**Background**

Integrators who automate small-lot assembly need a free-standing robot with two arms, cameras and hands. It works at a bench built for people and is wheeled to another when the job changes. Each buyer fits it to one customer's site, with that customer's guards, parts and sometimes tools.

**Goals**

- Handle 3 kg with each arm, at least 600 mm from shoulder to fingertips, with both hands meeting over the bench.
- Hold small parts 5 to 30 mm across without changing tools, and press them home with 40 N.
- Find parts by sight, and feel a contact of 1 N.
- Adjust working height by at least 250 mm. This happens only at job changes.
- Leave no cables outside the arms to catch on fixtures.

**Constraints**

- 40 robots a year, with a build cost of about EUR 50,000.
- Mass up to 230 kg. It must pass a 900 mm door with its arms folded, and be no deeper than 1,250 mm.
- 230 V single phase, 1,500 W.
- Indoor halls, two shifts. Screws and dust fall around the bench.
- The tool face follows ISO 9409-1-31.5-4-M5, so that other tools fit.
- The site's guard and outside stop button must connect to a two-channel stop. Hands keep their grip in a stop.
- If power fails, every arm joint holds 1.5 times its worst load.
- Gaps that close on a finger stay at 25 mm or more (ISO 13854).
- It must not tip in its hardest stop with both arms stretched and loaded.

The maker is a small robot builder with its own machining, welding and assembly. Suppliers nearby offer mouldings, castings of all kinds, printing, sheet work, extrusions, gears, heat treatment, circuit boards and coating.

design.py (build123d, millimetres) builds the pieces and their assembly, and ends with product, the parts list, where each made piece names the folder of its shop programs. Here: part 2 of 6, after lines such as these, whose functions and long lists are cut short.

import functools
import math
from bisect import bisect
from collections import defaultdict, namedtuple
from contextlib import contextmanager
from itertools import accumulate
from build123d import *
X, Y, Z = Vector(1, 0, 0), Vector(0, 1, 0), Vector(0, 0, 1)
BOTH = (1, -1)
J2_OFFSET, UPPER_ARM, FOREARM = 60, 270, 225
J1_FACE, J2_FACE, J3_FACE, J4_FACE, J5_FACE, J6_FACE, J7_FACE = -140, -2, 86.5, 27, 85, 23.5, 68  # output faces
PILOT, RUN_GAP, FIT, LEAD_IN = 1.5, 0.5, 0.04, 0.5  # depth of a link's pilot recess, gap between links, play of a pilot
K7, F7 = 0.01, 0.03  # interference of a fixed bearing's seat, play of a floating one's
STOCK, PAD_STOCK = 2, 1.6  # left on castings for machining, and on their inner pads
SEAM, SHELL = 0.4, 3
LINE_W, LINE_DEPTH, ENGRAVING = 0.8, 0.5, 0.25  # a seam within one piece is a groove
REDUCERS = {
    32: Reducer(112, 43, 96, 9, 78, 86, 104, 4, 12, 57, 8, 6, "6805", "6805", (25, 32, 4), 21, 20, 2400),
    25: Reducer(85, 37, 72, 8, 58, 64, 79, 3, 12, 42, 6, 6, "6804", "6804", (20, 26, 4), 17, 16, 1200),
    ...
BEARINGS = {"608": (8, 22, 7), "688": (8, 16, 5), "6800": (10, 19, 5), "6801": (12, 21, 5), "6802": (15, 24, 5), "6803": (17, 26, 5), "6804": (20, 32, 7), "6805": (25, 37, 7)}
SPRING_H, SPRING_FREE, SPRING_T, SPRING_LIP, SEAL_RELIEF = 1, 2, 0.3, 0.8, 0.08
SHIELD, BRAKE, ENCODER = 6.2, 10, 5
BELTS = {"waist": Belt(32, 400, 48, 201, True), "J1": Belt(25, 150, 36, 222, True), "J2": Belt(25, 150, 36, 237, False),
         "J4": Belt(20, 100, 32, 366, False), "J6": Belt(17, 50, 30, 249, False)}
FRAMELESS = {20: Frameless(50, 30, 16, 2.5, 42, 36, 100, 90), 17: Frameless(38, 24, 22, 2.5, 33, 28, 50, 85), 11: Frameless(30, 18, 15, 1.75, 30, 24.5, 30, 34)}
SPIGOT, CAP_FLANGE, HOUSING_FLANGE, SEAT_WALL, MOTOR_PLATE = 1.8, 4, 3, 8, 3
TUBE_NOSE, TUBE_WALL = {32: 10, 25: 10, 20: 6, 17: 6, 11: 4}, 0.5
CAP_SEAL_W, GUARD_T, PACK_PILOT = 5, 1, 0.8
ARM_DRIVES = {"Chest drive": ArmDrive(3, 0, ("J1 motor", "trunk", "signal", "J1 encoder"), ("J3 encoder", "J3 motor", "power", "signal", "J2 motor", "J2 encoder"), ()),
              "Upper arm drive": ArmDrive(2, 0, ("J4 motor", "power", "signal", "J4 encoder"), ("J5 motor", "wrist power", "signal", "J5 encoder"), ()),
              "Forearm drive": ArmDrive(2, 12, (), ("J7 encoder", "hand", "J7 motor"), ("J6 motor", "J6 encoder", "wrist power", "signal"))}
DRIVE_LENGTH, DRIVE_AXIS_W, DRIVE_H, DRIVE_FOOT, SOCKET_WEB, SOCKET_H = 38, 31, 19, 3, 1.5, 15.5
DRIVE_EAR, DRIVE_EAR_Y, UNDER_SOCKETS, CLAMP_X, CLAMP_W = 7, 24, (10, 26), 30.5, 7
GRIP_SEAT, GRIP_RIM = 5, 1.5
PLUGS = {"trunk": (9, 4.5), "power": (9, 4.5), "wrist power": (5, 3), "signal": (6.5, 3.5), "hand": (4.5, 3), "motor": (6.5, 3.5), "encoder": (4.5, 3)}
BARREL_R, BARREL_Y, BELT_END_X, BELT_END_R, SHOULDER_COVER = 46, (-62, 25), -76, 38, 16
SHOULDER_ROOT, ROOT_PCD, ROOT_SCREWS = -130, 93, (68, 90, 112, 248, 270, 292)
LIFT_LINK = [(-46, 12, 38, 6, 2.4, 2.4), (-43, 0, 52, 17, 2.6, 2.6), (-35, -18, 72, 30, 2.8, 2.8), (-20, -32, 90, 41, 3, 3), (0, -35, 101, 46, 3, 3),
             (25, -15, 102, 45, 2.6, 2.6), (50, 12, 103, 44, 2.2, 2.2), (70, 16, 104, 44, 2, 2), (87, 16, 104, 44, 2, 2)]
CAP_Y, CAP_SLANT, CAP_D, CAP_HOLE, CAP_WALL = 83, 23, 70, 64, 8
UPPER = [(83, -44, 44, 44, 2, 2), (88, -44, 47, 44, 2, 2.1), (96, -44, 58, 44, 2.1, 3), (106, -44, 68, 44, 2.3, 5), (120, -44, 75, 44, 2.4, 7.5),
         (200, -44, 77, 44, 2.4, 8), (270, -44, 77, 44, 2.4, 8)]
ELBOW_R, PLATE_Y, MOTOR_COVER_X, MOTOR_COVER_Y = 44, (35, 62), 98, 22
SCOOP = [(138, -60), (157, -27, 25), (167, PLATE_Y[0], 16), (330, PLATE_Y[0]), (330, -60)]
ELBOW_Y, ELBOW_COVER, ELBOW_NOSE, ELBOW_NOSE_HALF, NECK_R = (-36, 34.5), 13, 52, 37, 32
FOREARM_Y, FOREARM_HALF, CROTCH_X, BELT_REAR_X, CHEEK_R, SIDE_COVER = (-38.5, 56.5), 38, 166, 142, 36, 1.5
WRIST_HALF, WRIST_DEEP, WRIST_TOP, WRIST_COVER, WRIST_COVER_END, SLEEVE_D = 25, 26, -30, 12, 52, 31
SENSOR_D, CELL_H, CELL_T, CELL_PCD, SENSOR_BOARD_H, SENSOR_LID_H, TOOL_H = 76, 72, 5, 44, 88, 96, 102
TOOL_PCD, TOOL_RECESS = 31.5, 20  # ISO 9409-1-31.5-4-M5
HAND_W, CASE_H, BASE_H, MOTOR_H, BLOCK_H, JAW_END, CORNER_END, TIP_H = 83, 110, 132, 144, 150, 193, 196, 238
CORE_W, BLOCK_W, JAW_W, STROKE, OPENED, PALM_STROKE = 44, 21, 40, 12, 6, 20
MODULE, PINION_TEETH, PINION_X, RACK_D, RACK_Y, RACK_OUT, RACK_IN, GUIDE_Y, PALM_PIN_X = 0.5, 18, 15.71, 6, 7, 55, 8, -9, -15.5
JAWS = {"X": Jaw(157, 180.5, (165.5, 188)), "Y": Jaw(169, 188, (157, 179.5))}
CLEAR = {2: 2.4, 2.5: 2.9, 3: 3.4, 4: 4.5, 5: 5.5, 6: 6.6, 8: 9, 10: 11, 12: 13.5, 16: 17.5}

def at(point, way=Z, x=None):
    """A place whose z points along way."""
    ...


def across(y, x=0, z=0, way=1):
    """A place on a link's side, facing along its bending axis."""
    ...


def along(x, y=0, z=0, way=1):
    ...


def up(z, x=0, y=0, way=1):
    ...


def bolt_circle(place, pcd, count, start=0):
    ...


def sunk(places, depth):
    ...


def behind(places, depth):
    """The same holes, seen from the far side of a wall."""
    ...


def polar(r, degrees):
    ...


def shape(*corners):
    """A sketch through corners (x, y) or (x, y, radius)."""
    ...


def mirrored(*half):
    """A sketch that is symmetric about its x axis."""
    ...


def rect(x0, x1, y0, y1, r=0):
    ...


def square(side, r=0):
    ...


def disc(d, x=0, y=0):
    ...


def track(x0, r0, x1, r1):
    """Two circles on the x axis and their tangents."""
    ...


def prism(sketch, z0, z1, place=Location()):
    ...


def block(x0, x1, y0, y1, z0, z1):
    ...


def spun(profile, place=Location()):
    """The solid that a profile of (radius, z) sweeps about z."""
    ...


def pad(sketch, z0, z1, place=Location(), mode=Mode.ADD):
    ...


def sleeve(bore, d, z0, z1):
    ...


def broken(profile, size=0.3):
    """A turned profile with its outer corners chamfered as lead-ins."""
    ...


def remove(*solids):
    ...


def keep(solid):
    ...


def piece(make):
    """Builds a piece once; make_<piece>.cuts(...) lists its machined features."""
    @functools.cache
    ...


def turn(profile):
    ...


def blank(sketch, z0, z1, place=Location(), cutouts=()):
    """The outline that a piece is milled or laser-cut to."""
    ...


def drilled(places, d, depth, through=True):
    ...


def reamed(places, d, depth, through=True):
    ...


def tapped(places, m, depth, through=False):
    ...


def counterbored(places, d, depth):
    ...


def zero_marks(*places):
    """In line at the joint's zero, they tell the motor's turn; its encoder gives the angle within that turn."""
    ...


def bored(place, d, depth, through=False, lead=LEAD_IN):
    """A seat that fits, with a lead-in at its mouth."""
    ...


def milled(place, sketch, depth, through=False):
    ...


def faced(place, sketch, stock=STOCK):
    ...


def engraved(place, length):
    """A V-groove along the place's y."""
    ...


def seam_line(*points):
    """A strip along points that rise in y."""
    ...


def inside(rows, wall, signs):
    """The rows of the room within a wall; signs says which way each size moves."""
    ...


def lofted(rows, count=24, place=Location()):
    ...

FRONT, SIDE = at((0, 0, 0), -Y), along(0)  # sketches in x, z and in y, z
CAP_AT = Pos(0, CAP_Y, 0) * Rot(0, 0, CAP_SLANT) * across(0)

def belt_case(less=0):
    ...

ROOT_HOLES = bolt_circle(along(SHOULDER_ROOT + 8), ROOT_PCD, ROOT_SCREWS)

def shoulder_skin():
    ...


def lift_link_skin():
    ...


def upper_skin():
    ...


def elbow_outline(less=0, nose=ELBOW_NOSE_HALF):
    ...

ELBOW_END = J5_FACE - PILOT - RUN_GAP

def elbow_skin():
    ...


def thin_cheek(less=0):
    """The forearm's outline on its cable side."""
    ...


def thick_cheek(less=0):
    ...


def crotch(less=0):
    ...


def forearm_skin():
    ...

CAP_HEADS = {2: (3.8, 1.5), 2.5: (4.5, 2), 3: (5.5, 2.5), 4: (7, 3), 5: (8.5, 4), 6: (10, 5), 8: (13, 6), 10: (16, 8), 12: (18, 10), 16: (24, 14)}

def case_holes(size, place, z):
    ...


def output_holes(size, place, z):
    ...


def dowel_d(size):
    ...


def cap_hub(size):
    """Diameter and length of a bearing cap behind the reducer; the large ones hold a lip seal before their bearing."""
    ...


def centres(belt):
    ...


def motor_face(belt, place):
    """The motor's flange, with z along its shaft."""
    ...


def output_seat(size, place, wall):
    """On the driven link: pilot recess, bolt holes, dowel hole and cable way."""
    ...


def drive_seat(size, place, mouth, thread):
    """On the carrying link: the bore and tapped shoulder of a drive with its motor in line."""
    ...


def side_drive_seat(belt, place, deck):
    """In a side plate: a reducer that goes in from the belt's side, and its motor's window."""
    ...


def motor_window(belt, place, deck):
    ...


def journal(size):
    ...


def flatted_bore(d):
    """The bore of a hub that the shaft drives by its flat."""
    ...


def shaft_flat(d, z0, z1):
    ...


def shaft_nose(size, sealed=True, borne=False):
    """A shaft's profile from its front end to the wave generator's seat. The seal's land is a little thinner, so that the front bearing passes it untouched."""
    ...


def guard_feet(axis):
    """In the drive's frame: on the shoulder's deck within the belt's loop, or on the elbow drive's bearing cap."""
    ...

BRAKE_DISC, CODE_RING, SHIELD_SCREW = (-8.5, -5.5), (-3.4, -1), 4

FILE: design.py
def pack_levels(size):
    """Along a drive with its motor in line: the stator's front, the end shield's front and back, and the encoder's back."""
    stator = -REDUCERS[size].length - 4.2
    shield = stator - FRAMELESS[size].length - 0.5
    return stator, shield, shield - SHIELD, shield - SHIELD - BRAKE - ENCODER


def shield_screws(size):
    """Two set screws in the housing's wall, whose ends enter the end shield and clock it."""
    f, z = FRAMELESS[size], pack_levels(size)[1] - 2.1
    return [Rot(0, 0, a) * along(f.d / 2 + f.wall, 0, z) for a in (45, 225)]


@piece
def make_motor_housing(size):
    r, f = REDUCERS[size], FRAMELESS[size]
    stator, shield, *_ = pack_levels(size)
    seat, spigot, back, can = (BEARINGS[r.bearing][1] + F7) / 2, (r.recess - FIT) / 2, -r.length, f.d / 2 + f.wall
    floor = stator + BEARINGS[r.bearing][2] + SPRING_H
    lip = [(seat - 2, floor), (seat - 2, floor + SPRING_LIP), (seat + 2, floor + SPRING_LIP), (seat + 2, back + SPIGOT)]
    with BuildPart() as part:
        turn(broken([*lip, (spigot, back + SPIGOT), (spigot, back), (r.d / 2, back), (r.d / 2, back - HOUSING_FLANGE), (can, back - HOUSING_FLANGE), (can, shield - 4.2),
                     (f.d / 2 + 0.02, shield - 4.2), (f.d / 2 + 0.02, stator), (seat, stator), (seat, floor)]))
        drilled(case_holes(size, Pos(), back), CLEAR[r.case_m], HOUSING_FLANGE)
        tapped(shield_screws(size), 2, f.wall + 0.25, True)
    return part.part


@piece
def make_end_shield(size):
    f, seat = FRAMELESS[size], (BEARINGS[REDUCERS[size].bearing][1] - K7) / 2
    with BuildPart() as part:
        turn(broken([(seat, 0), (f.d / 2, 0), (f.d / 2, -4.2), (f.d / 2 + f.wall, -4.2), (f.d / 2 + f.wall, -SHIELD), (seat - 1.5, -SHIELD), (seat - 1.5, -5), (seat, -5)]))
        tapped(bolt_circle(Pos(), f.pcd, 2), 2, SHIELD, True)
        drilled([up(0, 0, f.pcd / 2)], CLEAR[2], SHIELD)  # for the stator's lead
        drilled([up(-pack_levels(size)[1]) * p for p in sunk(shield_screws(size), f.wall)], 2.05, SHIELD_SCREW - f.wall, False)
    return part.part


@piece
def make_rotor_shaft(size):
    r = REDUCERS[size]
    stator, shield, brake, _ = pack_levels(size)
    seat, end = journal(size) / 2 + 0.005, brake - BRAKE + CODE_RING[0]
    with BuildPart() as part:
        turn(broken([*shaft_nose(size), (seat, stator), (seat + 1, stator), (seat + 1, shield), (seat, shield), (seat, end), (r.bore / 2, end)]))
        shaft_flat(journal(size), 3 - r.length, 6 - r.length / 2)
        shaft_flat(journal(size), end - 6, brake + BRAKE_DISC[1] + 1)
    return part.part


@piece
def make_brake(size):
    """Coil, springs and armature round the friction disc. One pilot centres it in the end shield, the other centres the encoder."""
    f, hole = FRAMELESS[size], journal(size) / 2 + 0.5
    room, front = f.pcd / 2 - 1.8, (BEARINGS[REDUCERS[size].bearing][1] - K7 - FIT) / 2 - 1.5
    with BuildPart() as part:
        turn([(hole, PACK_PILOT), (front, PACK_PILOT), (front, 0), (f.brake / 2, 0), (f.brake / 2, -BRAKE), (room - FIT / 2, -BRAKE), (room - FIT / 2, -BRAKE - PACK_PILOT),
              (hole, -BRAKE - PACK_PILOT), (hole, -8.6), (room, -8.6), (room, -5.4), (hole, -5.4)])
        drilled(bolt_circle(Pos(), f.pcd, 4), CLEAR[2], BRAKE)
    return part.part


@piece
def make_brake_disc(size):
    """It floats along the shaft's flat, so that the armature clamps both its faces."""
    with BuildPart() as part:
        pad((disc(FRAMELESS[size].pcd - 4.2) - flatted_bore(journal(size))).face(), *BRAKE_DISC)
    return part.part


def pack_sockets(size):
    return [up(-ENCODER - 2, 0, way * (FRAMELESS[size].brake / 2 - 5), -1) for way in BOTH]


@piece
def make_encoder(size):
    """The read head round the code ring, with a keyed socket for itself and one for motor and brake. Its plastic back steadies the guide tube."""
    f, hole = FRAMELESS[size], REDUCERS[size].tube / 2 + 0.1
    with BuildPart() as part:
        turn([(f.pcd / 2 - 1.8, 0), (f.brake / 2, 0), (f.brake / 2, -ENCODER), (hole, -ENCODER), (hole, -3.8), (f.pcd / 2 - 1.8, -3.8)])
        for socket in pack_sockets(size):
            pad(shape((-5, -2.5), (5, -2.5), (5, 1), (3.5, 2.5), (-5, 2.5)), -2, 0, socket)
        counterbored(bolt_circle(Pos(), f.pcd, 4), CLEAR[2], ENCODER)
    return part.part


def drive_holes(name, place=Location()):
    ends = (1,) if ARM_DRIVES[name].sunk else BOTH
    return [place * Pos(end * (DRIVE_LENGTH + DRIVE_EAR) / 2, s * DRIVE_EAR_Y) for end in ends for s in BOTH]


def plug_size(lead):
    return PLUGS.get(lead) or PLUGS[lead.split()[1]]


def socket_pitch(row):
    return max(plug_size(lead)[0] for lead in row) + SOCKET_WEB


def clamp_holes(name, place=Location()):
    row = ARM_DRIVES[name].front
    return [place * Pos(CLAMP_X, s * (len(row) * socket_pitch(row) / 2 + 1)) for s in BOTH]


def drive_socket(name, edge, lead):
    unit, way = ARM_DRIVES[name], 1 if edge == "front" else -1
    row = getattr(unit, edge)
    if edge == "under":
        return [up(-unit.sunk, sx * UNDER_SOCKETS[0], sy * UNDER_SOCKETS[1], -1) for sx in BOTH for sy in BOTH][row.index(lead)]
    return along(way * DRIVE_LENGTH / 2, (row.index(lead) - (len(row) - 1) / 2) * socket_pitch(row), SOCKET_H - unit.sunk, way)


def drive_pad(name, place):
    """In a link: the machined face that takes a drive's heat and its lead clamp, and the bay for what hangs below it."""
    unit, x = ARM_DRIVES[name], DRIVE_LENGTH / 2 + 1
    y = unit.axes * DRIVE_AXIS_W / 2 + 1
    faced(place, rect(0 if unit.sunk else -x - DRIVE_EAR, CLAMP_X + CLAMP_W, -y, y, 4.3), PAD_STOCK)
    if unit.sunk:
        milled(place * up(DRIVE_H - unit.sunk + 1), rect(-x, x, -y, y, 5.2), DRIVE_H + 2)
    tapped(drive_holes(name, place) + clamp_holes(name, place), 2, 3.5)


@piece
def make_arm_drive(name):
    unit, x = ARM_DRIVES[name], DRIVE_LENGTH / 2
    y = unit.axes * DRIVE_AXIS_W / 2
    with BuildPart() as part:
        pad(rect(-x, x, -y, y, 4), -unit.sunk, DRIVE_H - unit.sunk)
        for hole in drive_holes(name):
            pad(square(DRIVE_EAR + 1), 0, DRIVE_FOOT, hole)
        for edge in ("rear", "front", "under"):
            for lead in getattr(unit, edge):
                w, h = (size / 2 for size in plug_size(lead))
                pad(shape((-w, -h), (w, -h), (w, h - 0.6), (w - 0.6, h), (-w, h)), -4, 0, drive_socket(name, edge, lead), Mode.SUBTRACT)
        counterbored(sunk(drive_holes(name), -DRIVE_FOOT), CLEAR[2], DRIVE_FOOT)
    return part.part


def clamp_floor(name):
    return DRIVE_H - ARM_DRIVES[name].sunk - 2


@piece
def make_lead_clamp(name):
    """Two bars with rubber inserts, which its screws draw onto the leads that leave a drive for the next joint."""
    unit, half = ARM_DRIVES[name], clamp_holes(name)[0].position.Y + 3.5
    with BuildPart() as part:
        pad(rect(CLAMP_X - CLAMP_W / 2, CLAMP_X + CLAMP_W / 2, -half, half, 2), 0, DRIVE_H - unit.sunk)
        for lead in unit.front:
            pad(disc(LEADS[lead].d), 0, CLAMP_X, drive_socket(name, "front", lead), Mode.SUBTRACT)
        screw_wells(clamp_holes(name), 2, clamp_floor(name))
    return part.part


@piece
def make_lead_grip(k):
    """A rubber plug, slit to each hole; the mouth of joint k's hollow, at z = 0, squeezes it onto the leads."""
    r = HOLLOWS[k].bore / 2
    with BuildPart() as part:
        turn([(0, -GRIP_SEAT), (r - 0.2, -GRIP_SEAT), (r + 0.15, 1 - GRIP_SEAT), (r + 0.15, 0), (r + TUBE_WALL, 0), (r + TUBE_WALL, GRIP_RIM), (0, GRIP_RIM)])
        for lead, lane in HOLLOWS[k].lanes.items():
            pad(disc(LEADS[lead].d, *lane), -GRIP_SEAT, GRIP_RIM, mode=Mode.SUBTRACT)
    return part.part


# ================================================================ Arm links; both arms share them

# Each drive in the frame of the link that carries it, and of the link that it turns
J1_OUT = along(J1_FACE)
J2_CASE, J2_OUT = across(J2_FACE) * Rot(0, 0, 180), across(J2_FACE)
J3_CASE, J3_OUT = along(J3_FACE, J2_OFFSET), along(J3_FACE)
J4_CASE, J4_OUT = across(J4_FACE, UPPER_ARM, way=-1) * Rot(0, 0, 180), across(J4_FACE, way=-1)
J5_CASE = J5_OUT = along(J5_FACE)
J6_CASE, J6_OUT = across(J6_FACE, FOREARM, way=-1) * Rot(0, 0, 180), across(J6_FACE, way=-1)
J7_CASE = J7_OUT = along(J7_FACE)
OUTPUT_WALL = {"waist": 8, "J1": 10, "J2": 8, "J3": 6.5, "J4": 6, "J5": 6, "J6": 4.5, "J7": 4}  # under the output screws


def rounded_cover(sketch, thick, radius, place):
    """A cover's outside: it stands on place, with its far edge rounded."""
    with BuildPart() as cover:
        pad(sketch, 0, thick)
        fillet(cover.faces().sort_by(Axis.Z)[-1].edges(), radius)
    return place * cover.part


def well_radius(m):
    return CAP_HEADS[m][0] / 2 + 0.6


def screw_wells(places, m, floor, depth=40):
    """In a printed cover: holes over tapped places, with the heads sunk to floor."""
    head = well_radius(m)
    remove(*[spun([(0, -1), (CLEAR[m] / 2, -1), (CLEAR[m] / 2, floor), (head, floor), (head, depth), (0, depth)], p) for p in places])


def well_notches(places, ways, m, floor):
    """Above floor, wells that graze the cover's side are opened outward, so that no thin skin is left"""
    notch = track(0, well_radius(m), 12, well_radius(m))
    for place, way in zip(places, ways):
        pad(notch, floor, floor + 20, at(place.position, Plane(place).z_dir, way), Mode.SUBTRACT)


ROOT_BORE, SHOULDER_WAY_X = 78, -100.5
ROOT_DOWEL_PCD, SHOULDER_WELL = 90, 4
TAIL_BAY_R, TAIL_BAY_HALF, TAIL_BAY_DEPTH, TAIL_BAY_RAMP = 37, 8, 3, 12  # a shallow bay in the bore for the encoder and plugs behind J2's twin brake
SHOULDER_COVER_HOLES = [across(BARREL_Y[0], x, z, -1) for x, z in ((41.5, 0), (-41, 37.6), (-41, -37.6))]


@piece
def make_shoulder_flange():
    r, top = REDUCERS[25], SHOULDER_ROOT - J1_FACE
    spigot = (ROOT_BORE - FIT) / 2
    with BuildPart() as part:
        turn(broken([(8.25, 0), (r.out / 2 + FIT / 2, 0), (r.out / 2 + FIT / 2, -PILOT), (50.5, -PILOT), (50.5, top), (spigot, top), (spigot, top + 2), (30, top + 2), (30, top), (8.25, top)]))
        drilled(output_holes(25, Pos(), top), CLEAR[r.out_m], top)
        reamed([up(top, r.out_pcd / 2)], dowel_d(25) + 0.02, top)
        tapped(bolt_circle(up(top), ROOT_PCD, ROOT_SCREWS), 4, top + PILOT, True)
        reamed(bolt_circle(up(top), ROOT_DOWEL_PCD, 2), 4, 6, False)
    return part.part


def belt_room(less=0):
    return track(BELT_END_X, BELT_END_R - 5.5 - less, 0, BARREL_R - 10 - less)


def lift_sweep(more=0):
    """What the lift link passes over in its range."""
    return mirrored((-BARREL_R - 2.5 - more, 0), (-BARREL_R - 11.5 - more, 52), (52, 52))


@functools.cache
def shoulder_room():
    bay = [(0, TAIL_BAY_HALF + TAIL_BAY_RAMP), (TAIL_BAY_R - TAIL_BAY_DEPTH, TAIL_BAY_HALF + TAIL_BAY_RAMP), (TAIL_BAY_R, TAIL_BAY_HALF)]
    with BuildPart() as room:
        pad(disc(ROOT_BORE - 3), SHOULDER_ROOT - 8, -30, SIDE)
        add(spun(bay + [(r, -x) for r, x in bay[::-1]], along(-centres(BELTS["J2"]), TAIL_BAY_DEPTH) * Rot(0, 0, 180)))
        pad(lift_sweep(4), 21, 60, across(0), Mode.SUBTRACT)
        pad(track(BELT_END_X, BELT_END_R - 6, -20, BARREL_R - 8), -43, -8, across(0))
        pad(disc(81.5), -43, BARREL_Y[1] + 24, across(0))
        pad(disc(88), -44, -41, across(0), Mode.SUBTRACT)
        pad(disc(36), -56, -40, across(0))
        pad(square(37, 4), -56, -40, across(0, -centres(BELTS["J2"])))
        pad(belt_room(STOCK), BARREL_Y[0] - 8, -53, across(0))
    return room.part


@piece
def make_shoulder():
    r, (y0, y1) = REDUCERS[25], BARREL_Y
    seat = J2_FACE - r.length - CAP_FLANGE
    with BuildPart() as part:
        add(shoulder_skin())
        remove(shoulder_room())
        faced(across(y0, way=-1), belt_case(-1))
        milled(across(y0, way=-1), belt_room(), seat - SEAT_WALL - y0)
        motor_window(BELTS["J2"], J2_CASE, SEAT_WALL)
        milled(across(seat - SEAT_WALL, SHOULDER_WAY_X, way=-1), track(0, 7.5, 12, 7.5), SEAT_WALL, True)
        tapped(SHOULDER_COVER_HOLES, 3, 7.5)
        tapped([J2_CASE * p for p in guard_feet("J2")], 2, 3.5)
        milled(across(45), lift_sweep(), 45 - y1)
        milled(across(y1), disc(r.d + 0.5), y1 - seat)
        bored(across(seat), cap_hub(25)[0] + FIT, SEAT_WALL, True)
        tapped(case_holes(25, J2_CASE, seat - J2_FACE), r.case_m, SEAT_WALL + 1.5)
        faced(along(SHOULDER_ROOT, way=-1), disc(104))
        bored(along(SHOULDER_ROOT, way=-1), ROOT_BORE, 3)
        drilled(behind(ROOT_HOLES, 8), CLEAR[4], 8)
        reamed(bolt_circle(along(SHOULDER_ROOT, way=-1), ROOT_DOWEL_PCD, 2), 4.02, 6.5, False)
        zero_marks(up(51, SHOULDER_ROOT + 3), up(-51, SHOULDER_ROOT + 3, way=-1), up(BARREL_R, 0, y1 - 3))
    return part.part


@piece
def make_shoulder_cover():
    base = across(BARREL_Y[0], way=-1)
    with BuildPart() as part:
        add(rounded_cover(belt_case(SEAM), SHOULDER_COVER, 12, base))
        remove(rounded_cover(belt_case(7.5), SHOULDER_COVER - SHELL, 6, base).cut(*[prism(disc(9), 0, SHOULDER_COVER, p) for p in SHOULDER_COVER_HOLES]))
        screw_wells(SHOULDER_COVER_HOLES, 3, SHOULDER_WELL)
        well_notches(SHOULDER_COVER_HOLES, (X, Z, -Z), 3, SHOULDER_WELL)
    return part.part


LIFT_BASE, LIFT_END, TRIM_Y = BARREL_Y[1] + 1, J3_FACE - PILOT - RUN_GAP, 22
TRIM_HOLES = [across(TRIM_Y, 55.5, s * 21, -1) for s in BOTH]


@functools.cache
def lift_link_room():
    with BuildPart() as room:
        add(lofted(inside(LIFT_LINK, 5, (1, -1, -1))[2:7], 14))
        remove(block(-60, 60, -60, LIFT_BASE + 5, -60, 60), block(45, 60, 0, 120, -60, 60), prism(square(200), -CAP_WALL, 60, CAP_AT))
        pad(disc(55), J2_FACE + OUTPUT_WALL["J2"] + STOCK, 40, across(0))
        pad(disc(CAP_HOLE - 4), -CAP_WALL - 4, 8, CAP_AT)
        add(spun([(0, 32), (26, 32), (26, 55.5), (33, 55.5), (33, 93), (0, 93)], along(0, J2_OFFSET)))
    return room.part


@piece
def make_lift_link():
    hub = J2_FACE - PILOT
    with BuildPart() as part:
        add(lift_link_skin())
        remove(lift_link_room())
        faced(across(hub, way=-1), disc(68))
        milled(across(8, way=-1), rect(49, 61, -40, 40), TRIM_Y - 8)
        faced(across(LIFT_BASE, way=-1), (rect(-50, 51, -50, 50) - disc(66.5)).face(), LIFT_BASE - TRIM_Y)
        output_seat(25, J2_OUT, OUTPUT_WALL["J2"] + STOCK)
        tapped(TRIM_HOLES, 3, 5.5)
        faced(along(LIFT_END, J2_OFFSET), disc(92), 3)
        drive_seat(20, J3_CASE, LIFT_END - J3_FACE, 7)
        milled(J3_CASE * up(-REDUCERS[20].length - HOUSING_FLANGE), disc(56), 26)
        faced(CAP_AT, rect(-48, 62, -44, 44))
        bored(CAP_AT, CAP_HOLE, CAP_WALL + 2, lead=0.8)
        counterbored(output_holes(25, J2_OUT, OUTPUT_WALL["J2"] + STOCK), 11, STOCK)
        zero_marks(up(BARREL_R, 0, LIFT_BASE + 3), up(ELBOW_R, LIFT_END - 3, J2_OFFSET))
    return part.part


@piece
def make_trim_plate():
    with BuildPart() as part:
        blank(rect(-5, 5, -26, 26, 4), 0, 2, cutouts=[disc(CLEAR[3], 0, p.position.Z) for p in TRIM_HOLES])
    return part.part


@piece
def make_shoulder_cap():
    r = CAP_HOLE / 2 - 0.15
    with BuildPart() as part:
        turn([(0, 0.8), (r - 1.2, 0), (r - 1.2, -CAP_WALL - 4), (r - 0.3, -CAP_WALL - 4), (r + 1.1, -CAP_WALL - 1.1), (r, -CAP_WALL), (r, 0),
              (CAP_D / 2, 0), (CAP_D / 2, 2.6, 1.2), (CAP_D / 2 - 4, 2.6), (CAP_D / 2 - 5, 1.8), (12, 3.2, 150), (0, 3.2)])
        remove(*[block(s * 5, s * 40, -40, 40, -20, -1.5) for s in BOTH])  # leaves two snap arms
        remove(*[block(s * 5, s * 6.5, -40, 40, -20, 0) for s in BOTH])
    return part.part


UPPER_COVER_X, J4_MOTOR_X = 102, UPPER_ARM - centres(BELTS["J4"])
KNEE_X, RIB_Z, UPPER_DRIVE_AT = 106, 30, across(PLATE_Y[0] + 6, 186)
UPPER_COVER_HOLES = [across(PLATE_Y[1], x, s * z) for x, z in ((160, 39), (222, 39), (UPPER_ARM + 25, 30)) for s in BOTH]
UPPER_SEAMS, MOTOR_COVER_SEAM = [((118, 15), (118, 38), (150, 66)), ((258, 30), (258, 66)), ((300, 30), (300, 66))], 118
ROOT_FLUTES, FLUTE_DEPTH = [along(92, 40, s * 40.5, -1) for s in BOTH], 16  # their screws only close their holes
MOTOR_COVER_HOLES = [across(MOTOR_COVER_Y, 128, s * 33, -1) for s in BOTH]
UPPER_WELL, MOTOR_WELL_MOUTH = 3.5, 41.5


def belt_way(start, half):
    return mirrored((start, half, 10.5), (UPPER_ARM + half, half, half - 0.5))


@functools.cache
def upper_hollow(wall):
    return lofted(inside(UPPER[1:] + [(330, *UPPER[-1][1:])], wall, (1, -1, -1)), 30)


@functools.cache
def upper_arm_body():
    with BuildPart() as body:
        add(upper_skin())
        remove(block(UPPER_COVER_X, 330, PLATE_Y[1] + STOCK, 90, -60, 60), block(MOTOR_COVER_X, 200, -60, MOTOR_COVER_Y - STOCK, -60, 60))
        for line in UPPER_SEAMS:
            under = upper_hollow(LINE_DEPTH) if line[0][0] < UPPER_ARM else prism(disc(2 * (ELBOW_R - 2 * LINE_DEPTH)), 0, 90, across(0, UPPER_ARM))
            remove(*(prism(seam_line(*line), -60, 60) - under).solids())
        pad(disc(81), J4_FACE, PLATE_Y[0] + 2, across(0, UPPER_ARM))
    return body.part


@functools.cache
def upper_arm_room():
    with BuildPart() as room:
        add(upper_hollow(5.5))
        keep(block(J3_FACE + OUTPUT_WALL["J3"], 159, -60, 49.5, -60, 60))
        remove(block(MOTOR_COVER_X + 6, 200, -60, MOTOR_COVER_Y - 8, -60, 60), *[prism(rect(-5, 5, -5, 16, 4.5), -30, 10, p * Rot(0, 0, 90 - 90 * s)) for p, s in zip(MOTOR_COVER_HOLES, BOTH)])
        # The thick flange, knee and two ribs that lead the arm's moment from J3 into the side plate
        remove(spun(sleeve(47, 140, J3_FACE, MOTOR_COVER_X), SIDE), block(J3_FACE, KNEE_X, 24, 60, -60, 60))
        remove(*[block(J3_FACE, 146, MOTOR_COVER_Y - STOCK, 60, s * RIB_Z, s * 60) for s in BOTH])
        pad(rect(152, 241, -36.5, 36.5, 6), UPPER_DRIVE_AT.position.Y + PAD_STOCK, 60, across(0))
        pad(disc(67), PLATE_Y[0] + 1, 60, across(0, UPPER_ARM))
        pad(disc(53), J4_FACE - 6, 60, across(0, UPPER_ARM))
        pad(square(37, 4), 45, 60, across(0, J4_MOTOR_X))
        pad(belt_way(109, 34), 57.5, PLATE_Y[1] + 8, across(0))
    return room.part

@piece
def make_upper_arm():
    y0, y1 = PLATE_Y
    with BuildPart() as part:
        add(upper_arm_body())
        remove(upper_arm_room())
        milled(across(y1 + 4), rect(UPPER_COVER_X - SEAM, 316, -46, 46), 4)
        milled(across(y1), belt_way(107, 35.8), y1 - motor_face(BELTS["J4"], J4_CASE).position.Y)
        side_drive_seat(BELTS["J4"], J4_CASE, 6)
        tapped(UPPER_COVER_HOLES, 3, 8)
        drive_pad("Upper arm drive", UPPER_DRIVE_AT)
        faced(across(J4_FACE + 2, UPPER_ARM, way=-1), disc(83))
        milled(across(J4_FACE + 2, UPPER_ARM, way=-1), (disc(132) - disc(77)).face(), y0 + RUN_GAP - J4_FACE - 2)
        faced(across(MOTOR_COVER_Y, way=-1), rect(MOTOR_COVER_X, 168, -46, 46))
        tapped(MOTOR_COVER_HOLES, 3, 8)
        faced(along(J3_FACE - PILOT, way=-1), disc(94))
        output_seat(20, J3_OUT, OUTPUT_WALL["J3"])
        for flute in ROOT_FLUTES:
            milled(flute, disc(8.5), FLUTE_DEPTH)
        tapped(sunk(ROOT_FLUTES, FLUTE_DEPTH), 3, 7)
        zero_marks(up(ELBOW_R, J3_FACE + 1.5), up(ELBOW_R, UPPER_ARM, y0 + 3.5))
    return part.part


@piece
def make_upper_arm_cover():
    with BuildPart() as part:
        add(upper_skin())
        keep(block(UPPER_COVER_X, 330, PLATE_Y[1], 90, -60, 60))
        remove(upper_hollow(2) & prism(belt_way(108, 34.5), 50, 90, across(0)))
        screw_wells(UPPER_COVER_HOLES, 3, UPPER_WELL)
        well_notches(UPPER_COVER_HOLES, [(max(p.position.X - UPPER_ARM, 0), 0, p.position.Z) for p in UPPER_COVER_HOLES], 3, UPPER_WELL)
    return part.part


@piece
def make_motor_cover():
    with BuildPart() as room:
        add(upper_hollow(SHELL))
        keep(prism(shape((90, -60), *[(x - SHELL, *rest) for x, *rest in SCOOP[:2]], (SCOOP[2][0] - SHELL, SCOOP[2][1]), (90, SCOOP[2][1])), -60, 60))
        remove(*[prism(rect(-5.5, 5.5, -5.5, 16, 5), -10, 80, p * Rot(0, 0, 90 - 90 * s)) for p, s in zip(MOTOR_COVER_HOLES, BOTH)])
    with BuildPart() as part:
        add(upper_skin())
        keep(block(MOTOR_COVER_X + SEAM, 200, -60, MOTOR_COVER_Y, -60, 60))
        remove(room.part)
        remove(prism(seam_line((MOTOR_COVER_SEAM, -60), (MOTOR_COVER_SEAM, 30)), -60, 60) - upper_hollow(LINE_DEPTH))
        screw_wells(MOTOR_COVER_HOLES, 3, 4, 80)
        well_notches(MOTOR_COVER_HOLES, (Z, -Z), 3, MOTOR_WELL_MOUTH)
    return part.part


ELBOW_COVER_HOLES = [across(ELBOW_Y[0], x, z, -1) for x, z in (polar(38, 125), (-38, 0), polar(38, 235), (22, 35), (22, -35))]
ELBOW_PANEL_T, ELBOW_PANEL_X, ELBOW_PANEL_HALF = 1.8, (-16, 43), 27
ELBOW_PANEL_HOLES = [Rot(0, 8, 0) * up(ELBOW_R - ELBOW_PANEL_T, 32.5, s * 22) for s in BOTH]
NOSE_HOLES, NOSE_WELL = bolt_circle(along(ELBOW_NOSE), 80, 4, 45), 2  # the nose is cast with the elbow, and its four screws only close their holes
ELBOW_PAD, ELBOW_PAD_T, ELBOW_PAD_SEAM = (36, 30), 2, 6  # on the elbow's back: width, and the end nearer the upper arm
BOTH_FACES = [Rot(0, 0, 0), Rot(180, 0, 0)]


def elbow_panel_room(gap):
    (x0, x1), half = ELBOW_PANEL_X, ELBOW_PANEL_HALF + gap
    return block(x0 - gap, x1 + gap, -half, half, 20, 60) - prism(elbow_outline(ELBOW_PANEL_T), -60, 60, across(0))


@functools.cache
def elbow_body():
    with BuildPart() as body:
        add(elbow_skin())
        remove(*[flip * elbow_panel_room(SEAM) for flip in BOTH_FACES])
        pad(disc(75), J4_FACE + PILOT + STOCK, 40, across(0), Mode.SUBTRACT)
    return body.part


@functools.cache
def elbow_room():
    with BuildPart() as room:
        pad(elbow_outline(5.5, 32), ELBOW_Y[0] - 8, J4_FACE - OUTPUT_WALL["J4"] - STOCK, across(0))
        remove(*[prism(disc(9), -13, 10, p) for p in ELBOW_COVER_HOLES])
        add(spun([(0, 30), (18, 30), (18, 65), (28, 65), (28, 91), (0, 91)], SIDE))
    return room.part


@piece
def make_elbow():
    y0, y1 = ELBOW_Y
    with BuildPart() as part:
        add(elbow_body())
        remove(elbow_room())
        faced(across(y0, way=-1), elbow_outline(-1))
        faced(across(J4_FACE - OUTPUT_WALL["J4"], way=-1), disc(46))
        tapped(ELBOW_COVER_HOLES, 3, 7.5)
        faced(across(y1), rect(-46, 58, -46, 46))
        milled(across(y1), disc(79), y1 - J4_FACE - PILOT)
        output_seat(20, J4_OUT, OUTPUT_WALL["J4"])
        faced(along(ELBOW_END), disc(2 * NECK_R + 2))
        drive_seat(17, J5_CASE, ELBOW_END - J5_FACE, 6)
        milled(J5_CASE * up(-REDUCERS[17].length - HOUSING_FLANGE), disc(43.8), 31)
        counterbored(NOSE_HOLES, 6.5, NOSE_WELL)
        tapped(sunk(NOSE_HOLES, NOSE_WELL), 3, 5)
        for flip in BOTH_FACES:
            milled(flip * up(ELBOW_R), rect(-9, 27, -17, 17, 6.5), 16, True)  # to reach the plugs
            tapped([flip * p for p in ELBOW_PANEL_HOLES], 3, 5.5)
        zero_marks(up(ELBOW_R, 0, y1 - 3), up(NECK_R, ELBOW_END - 3))
    return part.part


@piece
def make_elbow_panel():
    with BuildPart() as part:
        pad(elbow_outline(), -60, 60, across(0))
        keep(elbow_panel_room(0))
        drilled(sunk(ELBOW_PANEL_HOLES, -3), CLEAR[3], 4)
    return part.part


@piece
def make_elbow_pad():
    (wide, end), r = ELBOW_PAD, ELBOW_R + ELBOW_PAD_T
    with BuildPart() as part:
        pad((disc(2 * r) - disc(2 * ELBOW_R) & rect(-r - 1, 0, -wide / 2, wide / 2)).face(), ELBOW_Y[0], end, across(0))
        pad((disc(2 * r + 2) - disc(2 * (r - LINE_DEPTH))).face(), 0, LINE_W, across(ELBOW_PAD_SEAM), Mode.SUBTRACT)
    return part.part


@piece
def make_elbow_cover():
    y = ELBOW_Y[0]
    with BuildPart() as part:
        add(rounded_cover(elbow_outline(0.2), ELBOW_COVER, 4, across(y, way=-1)))
        pad(shape((10, y - ELBOW_COVER - 0.1), (31, y - ELBOW_COVER - 0.1, 20), (ELBOW_NOSE + 2, y - 3), (ELBOW_NOSE + 2, y - 20), (10, y - 20)), -60, 60, mode=Mode.SUBTRACT)
        pad(disc(65), 0, ELBOW_COVER - SHELL, across(y, way=-1), Mode.SUBTRACT)
        for line in (((15, -50), (15, 50)), ((-44, -22), (-22, -14), (-22, 14), (-44, 22))):
            pad(seam_line(*line), ELBOW_COVER - LINE_DEPTH, ELBOW_COVER, across(y, way=-1), Mode.SUBTRACT)
        screw_wells(ELBOW_COVER_HOLES, 3, ELBOW_COVER - 3.2)
    return part.part


BELT_COVER_HOLES = [(x, s * z) for x, z in ((112.5, 18), (186, 32), (244.3, 27)) for s in BOTH]
CABLE_COVER_HOLES = [(x, s * z) for x, z in ((120.8, 32.2), (182, 35), (218, 24), (245.5, 12.5)) for s in BOTH]
NECK_PLATE, NECK_PLATE_AT, NECK_PLATE_HOLES = (8, 16), across(-35.5, 110.3, way=-1), [(0, s * 4) for s in BOTH]
IDLER_Y, ACCESS_D, FOREARM_DRIVE_AT = -27, 32, across(-31, 142, way=-1)


@functools.cache
def forearm_room():
    y0, y1 = FOREARM_Y
    with BuildPart() as room:
        pad(thin_cheek(6), y0 - 8, 28, across(0))
        remove(block(CROTCH_X - 4.5, 300, FOREARM_DRIVE_AT.position.Y - PAD_STOCK, 60, -60, 60), block(203, 300, -60, 60, -60, 60))
        pad(rect(120, CROTCH_X - 4.4, -27, 27, 8), -28, 38, across(0))
        pad(disc(50), J5_FACE + OUTPUT_WALL["J5"], 126, SIDE)
        pad(disc(ACCESS_D), 150, CROTCH_X + 8, SIDE)
        pad(square(37, 4), 30, 50, across(0, FOREARM - centres(BELTS["J6"])))
        pad(rect(CROTCH_X + 1, 191, -22, 22, 6), 31, 50, across(0))
        pad(rect(122, FOREARM, -22.5, 22.5, 8), 45, y1 + 8, across(0))
        pad(disc(57), 32.5, y1 + 8, across(0, FOREARM))
        pad(disc(44), 18, 40, across(0, FOREARM))
        pad(disc(30), y0 - 8, -18, across(0, FOREARM))
    return room.part


@piece
def make_forearm():
    y0, y1 = FOREARM_Y
    _, idler, wide = BEARINGS["6805"]
    with BuildPart() as part:
        add(forearm_skin())
        remove(forearm_room())
        faced(across(y1), thick_cheek(-1))
        milled(across(y1), mirrored((117, 20, 9), (129, 32.6, 9), (156, 32.2, 9), (174, 24.5, 9), (FOREARM + 6, 24.5, 9)), y1 - motor_face(BELTS["J6"], J6_CASE).position.Y)
        milled(across(y1, FOREARM), disc(REDUCERS[17].d + 1), 8)
        side_drive_seat(BELTS["J6"], J6_CASE, 6)
        tapped([across(y1, x, z) for x, z in BELT_COVER_HOLES], 2.5, 6)
        faced(across(y0, way=-1), thin_cheek(-1))
        milled(across(y0, way=-1), track(200, 17, FOREARM, 21), IDLER_Y - wide - y0)
        bored(across(IDLER_Y - wide, FOREARM, way=-1), idler, wide)  # H7: the outer ring floats along it
        drive_pad("Forearm drive", FOREARM_DRIVE_AT)
        milled(across(IDLER_Y, FOREARM, way=-1), disc(idler - 3), 4, True)
        tapped([across(y0, x, z, -1) for x, z in CABLE_COVER_HOLES], 2.5, 6)
        faced(NECK_PLATE_AT, rect(-10, 4.4, -16, 16))
        tapped([NECK_PLATE_AT * Pos(*p) for p in NECK_PLATE_HOLES], 2.5, 5.5)
        milled(up(FOREARM_HALF + 0.5), crotch(), 2 * FOREARM_HALF + 1, True)
        faced(along(J5_FACE - PILOT, way=-1), disc(2 * NECK_R + 2))
        output_seat(17, J5_OUT, OUTPUT_WALL["J5"])
        zero_marks(up(NECK_R, J5_FACE + 1.5), along(FOREARM + CHEEK_R, WRIST_HALF + 3.5))
    return part.part


@piece
def make_forearm_belt_cover():
    with BuildPart() as part:
        blank(thick_cheek(), 0, SIDE_COVER, cutouts=[disc(CLEAR[2.5], *p) for p in BELT_COVER_HOLES])
    return part.part


@piece
def make_forearm_cable_cover():
    with BuildPart() as part:
        blank(thin_cheek(), 0, SIDE_COVER, cutouts=[disc(CLEAR[2.5], *p) for p in CABLE_COVER_HOLES])
    return part.part


@piece
def make_forearm_plate():
    long, wide = NECK_PLATE
    with BuildPart() as part:
        blank(rect(-long / 2, long / 2, -wide / 2, wide / 2, 1), 0, SIDE_COVER, cutouts=[disc(CLEAR[2.5], *p) for p in NECK_PLATE_HOLES])
    return part.part


@piece
def make_blanking_plug():
    """Its two soft ribs take up the cast hole's scatter."""
    r = ACCESS_D / 2
    with BuildPart() as part:
        turn([(0, 0), (r - 3, 0), (r - 3, -4), (r - 1, -4), (r + 0.7, -2.5), (r - 1, -2.5), (r + 0.7, -1), (r - 1, -1), (r - 1, 0), (r + 2, 0), (r + 2, 1), (0, 1)])
    return part.part


WRIST_END = J7_FACE - PILOT - RUN_GAP
SLEEVE_SEAT, SLEEVE_DIMPLE, SLEEVE_BORE = 6, 1, 22
SLEEVE_SCREWS = [up(s * WRIST_DEEP, 0, SLEEVE_SEAT / 2 - WRIST_HALF, s) for s in BOTH]  # each arm uses the one that faces out
# Flush set screws close these, at the neck's corners and beside the trunnion
WRIST_PLUGS = [*([up(s * WRIST_DEEP, WRIST_END - 6, y, s) for y in (-21, 21)] for s in BOTH), [across(-WRIST_HALF, x, s * 21.5, -1) for x in (-7, 14) for s in BOTH]]


def wrist_cover_holes(face):
    """A cover's four corners, and two more screws on the trunnion's side."""
    return [up(WRIST_DEEP, x, s * y) for x, y in ((-22, 14), (46, 21.5)) for s in BOTH] + [up(WRIST_DEEP, x, -face * 21.5) for x in (32, 39)]


@piece
def make_wrist():
    room = J6_FACE - OUTPUT_WALL["J6"]
    with BuildPart() as part:
        blank(rect(WRIST_TOP, WRIST_END, -WRIST_HALF, WRIST_HALF, 2), -WRIST_DEEP, WRIST_DEEP)
        milled(up(WRIST_DEEP), rect(-19, 40, -room, room, 5.2), 2 * WRIST_DEEP, True)
        tapped([flip * p for flip, face in zip(BOTH_FACES, BOTH) for p in wrist_cover_holes(face)], 2.5, 5.5)
        output_seat(17, J6_OUT, OUTPUT_WALL["J6"])
        bored(across(-WRIST_HALF, way=-1), SLEEVE_D, WRIST_HALF - room + 2, True)
        tapped(SLEEVE_SCREWS, 3, WRIST_DEEP - SLEEVE_D / 2 + 0.5, True)
        tapped([p for side in WRIST_PLUGS for p in side], 3, 4)
        zero_marks(across(WRIST_HALF, CHEEK_R + 3), up(WRIST_DEEP, WRIST_END - 3))
        drive_seat(11, J7_CASE, WRIST_END - J7_FACE, 5)
        milled(J7_CASE * up(-REDUCERS[11].length - HOUSING_FLANGE), disc(34.5), 13, True)
    return part.part


@piece
def make_wrist_cover(face):
    z, top = WRIST_DEEP, WRIST_DEEP + WRIST_COVER
    with BuildPart() as part:
        pad(shape((WRIST_TOP, z), (WRIST_TOP + 3, top, 5), (WRIST_COVER_END - 7, top, 4), (WRIST_COVER_END, top - 4), (WRIST_COVER_END, z)), -WRIST_HALF, WRIST_HALF, FRONT)
        pad(shape((-16, face * 21, 5), (40, face * 21, 5), (40, -face * 17, 5), (26, -face * 17), (22, -face * 21), (-16, -face * 21, 5)), z, top - 2.5, mode=Mode.SUBTRACT)
        screw_wells(wrist_cover_holes(face), 2.5, 7.5)
    return part.part


@piece
def make_wrist_sleeve():
    """The hollow trunnion; z = 0 is the wrist's side. It slides in with its bearing, and a hook behind the step in its bore draws it out."""
    bore, _, wide = BEARINGS["6805"]
    step, pilot = -IDLER_Y - WRIST_HALF, SLEEVE_D / 2 - 0.01
    with BuildPart() as part:
        turn(broken([(SLEEVE_BORE / 2, -SLEEVE_SEAT), (pilot, -SLEEVE_SEAT), (pilot, 0), (16.5, 0), (16.5, 1), (14, 1), (14, step), (bore / 2 + 0.005, step), (bore / 2 + 0.005, step + wide),
                     (9, step + wide), (9, -0.5), (SLEEVE_BORE / 2, -0.5)]))
        counterbored([along(SLEEVE_D / 2, 0, -SLEEVE_SEAT / 2)], 3.2, SLEEVE_DIMPLE)
    return part.part


# ================================================================ Force sensor and hand. z runs from the wrist centre toward the fingertips.

SENSOR_WEB, CELL_SEAT, TOOL_SCREW_WALL = CELL_H + CELL_T, 1, 3.5
PRELOAD_HOLES = bolt_circle(up(SENSOR_WEB + 6), CELL_PCD, 4, 45)
SENSOR_LID_HOLES = bolt_circle(up(SENSOR_LID_H), 69, 4, 45)
SENSOR_SEAL, SENSOR_SEAL_H = (64, 1.5), 1.2  # the O-ring that keeps damp from the cells, and its fitted height
SENSOR_BOARD_D, SENSOR_BOARD_HOLE, SENSOR_BOARD_PCD = 62, 10, 54
SENSOR_BOARD_HOLES = bolt_circle(up(SENSOR_BOARD_H), SENSOR_BOARD_PCD, 2)
SENSOR_FLAT, SOCKET_CAP = across(SENSOR_D / 2, 0, CELL_H + 7), (12, 7, 5)
SOCKET_CAP_AT = Rot(0, 0, -30) * across(SENSOR_D / 2 - 1, 0, SENSOR_LID_H - SOCKET_CAP[1] / 2)
TOOL_HOLES = bolt_circle(up(TOOL_H), TOOL_PCD, 4, 45)
HAND_HOLES = [up(TOOL_H, sx * 34, sy * 34, -1) for sx in BOTH for sy in BOTH]
HAND_MOTORS = {"X": (PINION_X, 0), "Y": (0, PINION_X), "palm": (0, 0)}
# The gearmotors lie flat in the hand: diameter of each motor and the way it points; the angle gearhead; the motor's reach from the output
HAND_CANS, GEARHEAD, CAN_REACH = {"X": (16, 270), "Y": (16, 180), "palm": (13, 180)}, (15, 20), (5, 37)
CORE_HOLES, CORE_DOWELS = [up(MOTOR_H, s * 16, s * 16, -1) for s in BOTH], [(s * 16, -s * 16) for s in BOTH]
CASE_DOWELS = [(s * 37.5, s * 30.5) for s in BOTH]
HAND_FACES = [Rot(0, 0, 90 * k) for k in range(4)]
CASE_SCREWS, CASE_LAMP = [along(HAND_W / 2, s * 5, BASE_H - 3) for s in BOTH], along(HAND_W / 2, 14, CASE_H + 6)
GUSSET_X, GUSSET_T, GUSSET_H, PLATE_STEP = (19, 23, 36), 2, 9, (0.5, 1.5)
BASE_NOTCH_Y, BASE_NOTCH = 19, (5, 2.5)
BOARD_T = 1.6
HAND_BOARD, HAND_BOARD_RISE, HAND_BOARD_HOLES, HAND_WAY = (72, 54), 3, [(-32, -23), (32, 23)], 10
HAND_CAMERA_Y, HAND_CAMERA_D = -16, 6


@piece
def make_sensor_base():
    r = REDUCERS[11]
    with BuildPart() as part:
        turn(broken([(3.75, J7_FACE), (r.out / 2 + FIT / 2, J7_FACE), (r.out / 2 + FIT / 2, J7_FACE - PILOT), (SENSOR_D / 2, J7_FACE - PILOT), (SENSOR_D / 2, CELL_H), (3.75, CELL_H)]))
        drilled(output_holes(11, Pos(), CELL_H), CLEAR[r.out_m], CELL_H - J7_FACE)
        reamed([up(CELL_H, r.out_pcd / 2)], dowel_d(11) + 0.02, CELL_H - J7_FACE)
        tapped(bolt_circle(up(CELL_H), CELL_PCD, 4, 45), 4, CELL_H - J7_FACE + PILOT, True)
        for seat in bolt_circle(up(CELL_H), CELL_PCD, 4):
            milled(seat, square(12.1, 2.8), CELL_SEAT)
        milled(across(SENSOR_D / 2, 0, CELL_H), rect(-2.5, 2.5, -3, 3, 2.2), 3)  # the zero notch
    return part.part


@piece
def make_quartz_cell():
    """Six quartz discs between two case halves, one rim folded over the gasket."""
    with BuildPart() as part:
        pad(square(12, 3), -CELL_SEAT, CELL_T)
        pad(square(15, 4.5), 1.7, 3.3)
    return part.part


@piece
def make_sensor_body():
    r, floor, (bore, cord), roof = SENSOR_D / 2, SENSOR_WEB + 6, SENSOR_SEAL, CELL_H + SENSOR_SEAL_H
    rebate = [(bore / 2 - 1, SENSOR_WEB), (bore / 2 - 1, roof), (bore / 2 + cord, roof), (bore / 2 + cord, CELL_H + RUN_GAP)]
    with BuildPart() as part:
        turn(broken([(5, SENSOR_WEB), *rebate, (r, CELL_H + RUN_GAP), (r, SENSOR_LID_H), (31.5, SENSOR_LID_H), (31.5, SENSOR_BOARD_H), (23.5, SENSOR_BOARD_H), (23.5, floor), (5, floor)]))
        for hole in sunk(PRELOAD_HOLES, floor - SENSOR_BOARD_H):
            milled(hole, disc(9), SENSOR_BOARD_H - floor)
        drilled(PRELOAD_HOLES, CLEAR[4], 6)
        tapped(SENSOR_LID_HOLES, 3, 7)
        tapped(SENSOR_BOARD_HOLES, 2, 5.5)
        milled(SENSOR_FLAT, rect(-12, 12, -5, 5), 0.7)
    return part.part


@piece
def make_socket_cap():
    """The sensor's lead runs inside, so this cap covers no socket"""
    wide, high, thick = SOCKET_CAP
    with BuildPart() as part:
        pad(rect(-wide / 2, wide / 2, -high / 2, high / 2, 1), 0, thick, SOCKET_CAP_AT)
        pad(disc(SENSOR_D), CELL_H, TOOL_H, mode=Mode.SUBTRACT)
    return part.part


@piece
def make_amplifier_board():
    with BuildPart() as part:
        blank(disc(SENSOR_BOARD_D), 0, BOARD_T, cutouts=[disc(SENSOR_BOARD_HOLE), *[disc(2.2, s * SENSOR_BOARD_PCD / 2) for s in BOTH]])
    return part.part


@piece
def make_tool_flange():
    """Its face is that of ISO 9409-1-31.5-4-M5."""
    r, thick = SENSOR_D / 2, TOOL_H - SENSOR_LID_H
    with BuildPart() as part:
        turn(broken([(5, SENSOR_LID_H - 1), (31.48, SENSOR_LID_H - 1), (31.48, SENSOR_LID_H), (r, SENSOR_LID_H), (r, TOOL_H - 3.2), (30.5, TOOL_H - 3.2), (30.5, TOOL_H),
                     (TOOL_RECESS / 2, TOOL_H), (TOOL_RECESS / 2, TOOL_H - 3), (5, TOOL_H - 3)]))
        drilled(sunk(SENSOR_LID_HOLES, 3.2 - thick), CLEAR[3], thick - 3.2)
        tapped(TOOL_HOLES, 5, thick + 1, True)
        reamed([up(TOOL_H, -TOOL_PCD / 2)], 5, thick + 1)
    return part.part


@piece
def make_hand_plate():
    half, (x0, x1, x2), top = HAND_W / 2 - 1.5, GUSSET_X, TOOL_H - GUSSET_H
    gussets = [rect(sx * x0, sx * (x2 + 1), sy * (half - GUSSET_T), sy * HAND_W) for sx in BOTH for sy in BOTH]
    with BuildPart() as part:
        blank(square(2 * half, 4), top, CASE_H)
        milled(up(CASE_H), (square(HAND_W) - square(2 * (half - PLATE_STEP[0]), 3.5)).face(), PLATE_STEP[1])
        drilled(sunk(TOOL_HOLES, TOOL_H - CASE_H), CLEAR[5], CASE_H - TOOL_H)
        counterbored(sunk(TOOL_HOLES, TOOL_H - CASE_H), 9.5, CASE_H - TOOL_H - TOOL_SCREW_WALL)
        reamed([up(CASE_H, -TOOL_PCD / 2)], 5.02, CASE_H - TOOL_H)
        drilled([up(CASE_H)], HAND_WAY, CASE_H - TOOL_H + 2.5)
        tapped([up(CASE_H, *p) for p in HAND_BOARD_HOLES], 3, CASE_H - TOOL_H, True)
        drilled(behind(HAND_HOLES, CASE_H - TOOL_H), CLEAR[3], CASE_H - TOOL_H)
        reamed([up(CASE_H, *p) for p in CASE_DOWELS], 2.02, 3.3, False)
        milled(up(top, way=-1), square(HAND_W).cut(*gussets).face(), GUSSET_H - 2.5)
        milled(up(TOOL_H - 2.5, way=-1), square(HAND_W).cut(*gussets, disc(TOOL_RECESS - FIT)).face(), 2.5)
        for side in HAND_FACES[::2]:
            for s in BOTH:
                milled(side * at((0, -half, 0), -Y), shape((s * (2 * x1 - x2), top - GUSSET_H), (s * x2, TOOL_H, 3), (s * half, TOOL_H), (s * half, top - GUSSET_H)), GUSSET_T, True)
        counterbored(HAND_HOLES, 6.5, 3.5)
    return part.part


@piece
def make_cable_bush():
    """It is slit, and is put round the lead once the plug has passed the bare hole; the hole closes it, which seals the sensor."""
    r, bore, end, squeeze = HAND_WAY / 2, HAND_LEAD / 2, TOOL_H - 2.5, 0.5
    with BuildPart() as part:
        turn([(bore, TOOL_H + 1), (r - 1.5, end), (r - 0.3, end), (r + squeeze, end + 1.5), (r + squeeze, CASE_H), (r + 1.5, CASE_H), (r + 1.5, CASE_H + 1), (bore + 1, CASE_H + 1), (bore, CASE_H - 1)])
        remove(block(0, HAND_WAY, -0.1, 0.1, end, CASE_H + 1))
    return part.part


@piece
def make_hand_board():
    w, deep = HAND_BOARD
    with BuildPart() as part:
        blank(rect(-w / 2, w / 2, -deep / 2, deep / 2), 0, BOARD_T, cutouts=[disc(HAND_WAY), *[disc(3.2, *p) for p in HAND_BOARD_HOLES]])
    return part.part


def hand_room():
    wall, boss = HAND_W / 2 - 3, 29
    corner = [(wall, boss, 4.5), (boss, boss, 4), (boss, wall, 4.5)]
    return shape(*[(*polar(math.hypot(x, y), math.degrees(math.atan2(y, x)) + 90 * k), r) for k in range(4) for x, y, r in corner])


@piece
def make_hand_case():
    with BuildPart() as part:
        blank(square(HAND_W, 3), CASE_H, BASE_H)
        milled(up(BASE_H), hand_room(), BASE_H - CASE_H, True)
        drilled(behind(HAND_HOLES, BASE_H - TOOL_H), CLEAR[3], BASE_H - CASE_H)
        reamed([up(h, *p, way) for h, way in zip((BASE_H, CASE_H), BOTH) for p in CASE_DOWELS], 2, 3, False)
        tapped([face * p for face in HAND_FACES for p in CASE_SCREWS], 2, 3, True)
        drilled([CASE_LAMP], 3, 3)
        for face in HAND_FACES[1::2]:
            engraved(face * along(HAND_W / 2, 0, (CASE_H + BASE_H) / 2), BASE_H - CASE_H)
    return part.part


def gearmotor_holes(x, y):
    return bolt_circle(up(BLOCK_H, x, y), 11, 2, 135)


@piece
def make_hand_base():
    with BuildPart() as part:
        blank(square(HAND_W + 0.6, 3), BASE_H, BLOCK_H)
        milled(up(BASE_H, way=-1), hand_room(), MOTOR_H - BASE_H)
        tapped(sunk(HAND_HOLES, BASE_H - TOOL_H), 3, 10)
        reamed([up(BASE_H, *p, -1) for p in CASE_DOWELS], 2.02, 3.5, False)
        drilled(CORE_HOLES, CLEAR[4], BLOCK_H - MOTOR_H)
        drilled([up(MOTOR_H, 0, HAND_CAMERA_Y, -1)], HAND_CAMERA_D + 1, BLOCK_H - MOTOR_H)  # it passes the camera's JST SH plug, 5.7 across its corners
        reamed([up(BLOCK_H, *p) for p in CORE_DOWELS], 3.02, BLOCK_H - MOTOR_H)
        for x, y in HAND_MOTORS.values():
            reamed([up(BLOCK_H, x, y)], 5.02, BLOCK_H - MOTOR_H)
            counterbored(gearmotor_holes(x, y), 4.2, 2.5)
            drilled(gearmotor_holes(x, y), CLEAR[2], BLOCK_H - MOTOR_H)
        wide, deep = BASE_NOTCH
        for place in [face * up(BLOCK_H, HAND_W / 2, s * BASE_NOTCH_Y) for face in HAND_FACES for s in BOTH]:
            milled(place, rect(-4, 6, -wide / 2, wide / 2, 2.2), deep)
    return part.part


SHAFT_D, SHAFT_FLAT, SHAFT_END, SHAFT_COLLAR = 4, 1.5, 160, (7, -6, -4)  # the gearmotors' D-shaft, and its shoulder between their bearings


@piece
def make_gearmotor(can):
    """An angle gearhead, with motor and encoder along +x."""
    side, high = GEARHEAD
    with BuildPart() as part:
        pad(square(side, 1), -high, 0)
        pad(disc(can, 0, -high / 2), *CAN_REACH, SIDE)
        pad(disc(5), 0, 1.5)
        pad(disc(SHAFT_D + 0.06), -8, 1.5, mode=Mode.SUBTRACT)
        pad(disc(SHAFT_COLLAR[0] + 0.2), SHAFT_COLLAR[1] - 0.05, SHAFT_COLLAR[2] + 0.05, mode=Mode.SUBTRACT)
        counterbored(bolt_circle(Pos(), 11, 4, 45), 2, 4)
    return part.part


@piece
def make_gearmotor_shaft(end, flat):
    with BuildPart() as part:
        turn(sleeve(0, SHAFT_D, -7.9, end))
        turn(sleeve(0, *SHAFT_COLLAR))
        if flat:
            remove(block(SHAFT_FLAT, SHAFT_D, -SHAFT_D, SHAFT_D, 4, end))
    return part.part


QUARTERS = {"X": (0, 180), "Y": (90, 270)}
GUIDE_HEAD, PALM_H = 3, CORNER_END - 2
# Bore, outside and length. Each jaw's guide runs in two PTFE-lined bushes and its rack in one, beside the pinion; each corner block runs on four ball bushings;
# each pinion has a bronze bush at both ends. All are greased
SLIDE_BUSH, BALL_BUSH, PINION_BUSH = (6, 8, 6), (4, 8, 12), (7, 10.5, 3)
RACK_BUSH_X, PINION_SEAT, BUSH_PRESS, FINGER_ROD = 3.5, 26, 0.03, 90


def bush_seats(axis):
    """The floor and depth of each slide bush's seat in the core: for both guides at their heads, at their jaws, and for both racks."""
    jaw, half, long, sides = JAWS[axis], CORE_W / 2, SLIDE_BUSH[2], [Rot(0, 0, quarter) for quarter in QUARTERS[axis]]
    return ([(side * along(way * (half - long), GUIDE_Y, jaw.guide, way), long) for way in (-1, 1) for side in sides]
            + [(sides[0] * along(RACK_BUSH_X, s * RACK_Y, jaw.rack), half - RACK_BUSH_X) for s in BOTH])


@piece
def make_hand_core():
    half = CORE_W / 2
    with BuildPart() as part:
        blank(square(CORE_W, 1), BLOCK_H, JAW_END + 1)
        tapped(sunk(CORE_HOLES, BLOCK_H - MOTOR_H), 4, 11.5)
        reamed([up(BLOCK_H, *p, -1) for p in CORE_DOWELS], 3, 5, False)
        reamed([up(BLOCK_H, *HAND_MOTORS[k], -1) for k in JAWS], PINION_BUSH[1], PINION_SEAT, False)
        reamed([up(BLOCK_H, way=-1)], 7, PALM_H - BLOCK_H)
        counterbored([up(BLOCK_H, PALM_PIN_X, way=-1)], 5.5, PALM_H - 10 - BLOCK_H)
        reamed([up(PALM_H, PALM_PIN_X)], 3, 10)
        drilled([up(PALM_H, 0, HAND_CAMERA_Y)], HAND_CAMERA_D + 0.1, PALM_H - BLOCK_H)
        for axis, jaw in JAWS.items():
            for quarter in QUARTERS[axis]:
                side = Rot(0, 0, quarter)
                drilled([side * along(-half, y, h, -1) for y, h in ((RACK_Y, jaw.rack), (GUIDE_Y, jaw.guide))], SLIDE_BUSH[0] + 0.3, CORE_W)
            for floor, depth in bush_seats(axis):
                bored(floor * up(depth), SLIDE_BUSH[1], depth, lead=0.3)
    return part.part


def tooth_gap_rack(x):
    flank, top = math.tan(math.radians(20)), PINION_TEETH * MODULE / 2 - RACK_Y
    half = math.pi * MODULE / 4 + 0.02
    return [(x + s * (half - flank * depth), top + depth) for s, depth in ((-1, -1.2 * MODULE), (-1, 1.25 * MODULE), (1, 1.25 * MODULE), (1, -1.2 * MODULE))]


RACK_GAPS = [PINION_X - CORE_W / 2 - OPENED + (k + 0.5) * math.pi * MODULE for k in range(-26, 6)]


@piece
def make_rack():
    """Along z, from its seat in the jaw; the teeth face -x."""
    with BuildPart() as part:
        turn(broken([(0, -RACK_OUT), (RACK_D / 2 - 0.02, -RACK_OUT), (RACK_D / 2 - 0.02, RACK_IN), (0, RACK_IN)]))
        remove(*[prism(shape(*[(x, z) for z, x in tooth_gap_rack(gap)]), -4, 4, FRONT) for gap in RACK_GAPS])
    return part.part


PINION_H, PINION_ENDS = (BLOCK_H + PINION_BUSH[2] + 0.2, BLOCK_H + PINION_SEAT - PINION_BUSH[2] - 0.2), (BLOCK_H + 0.5, BLOCK_H + PINION_SEAT - 0.5)
PINION_JOURNAL, PINION_PLAY = PINION_BUSH[0] - FIT, 0.12
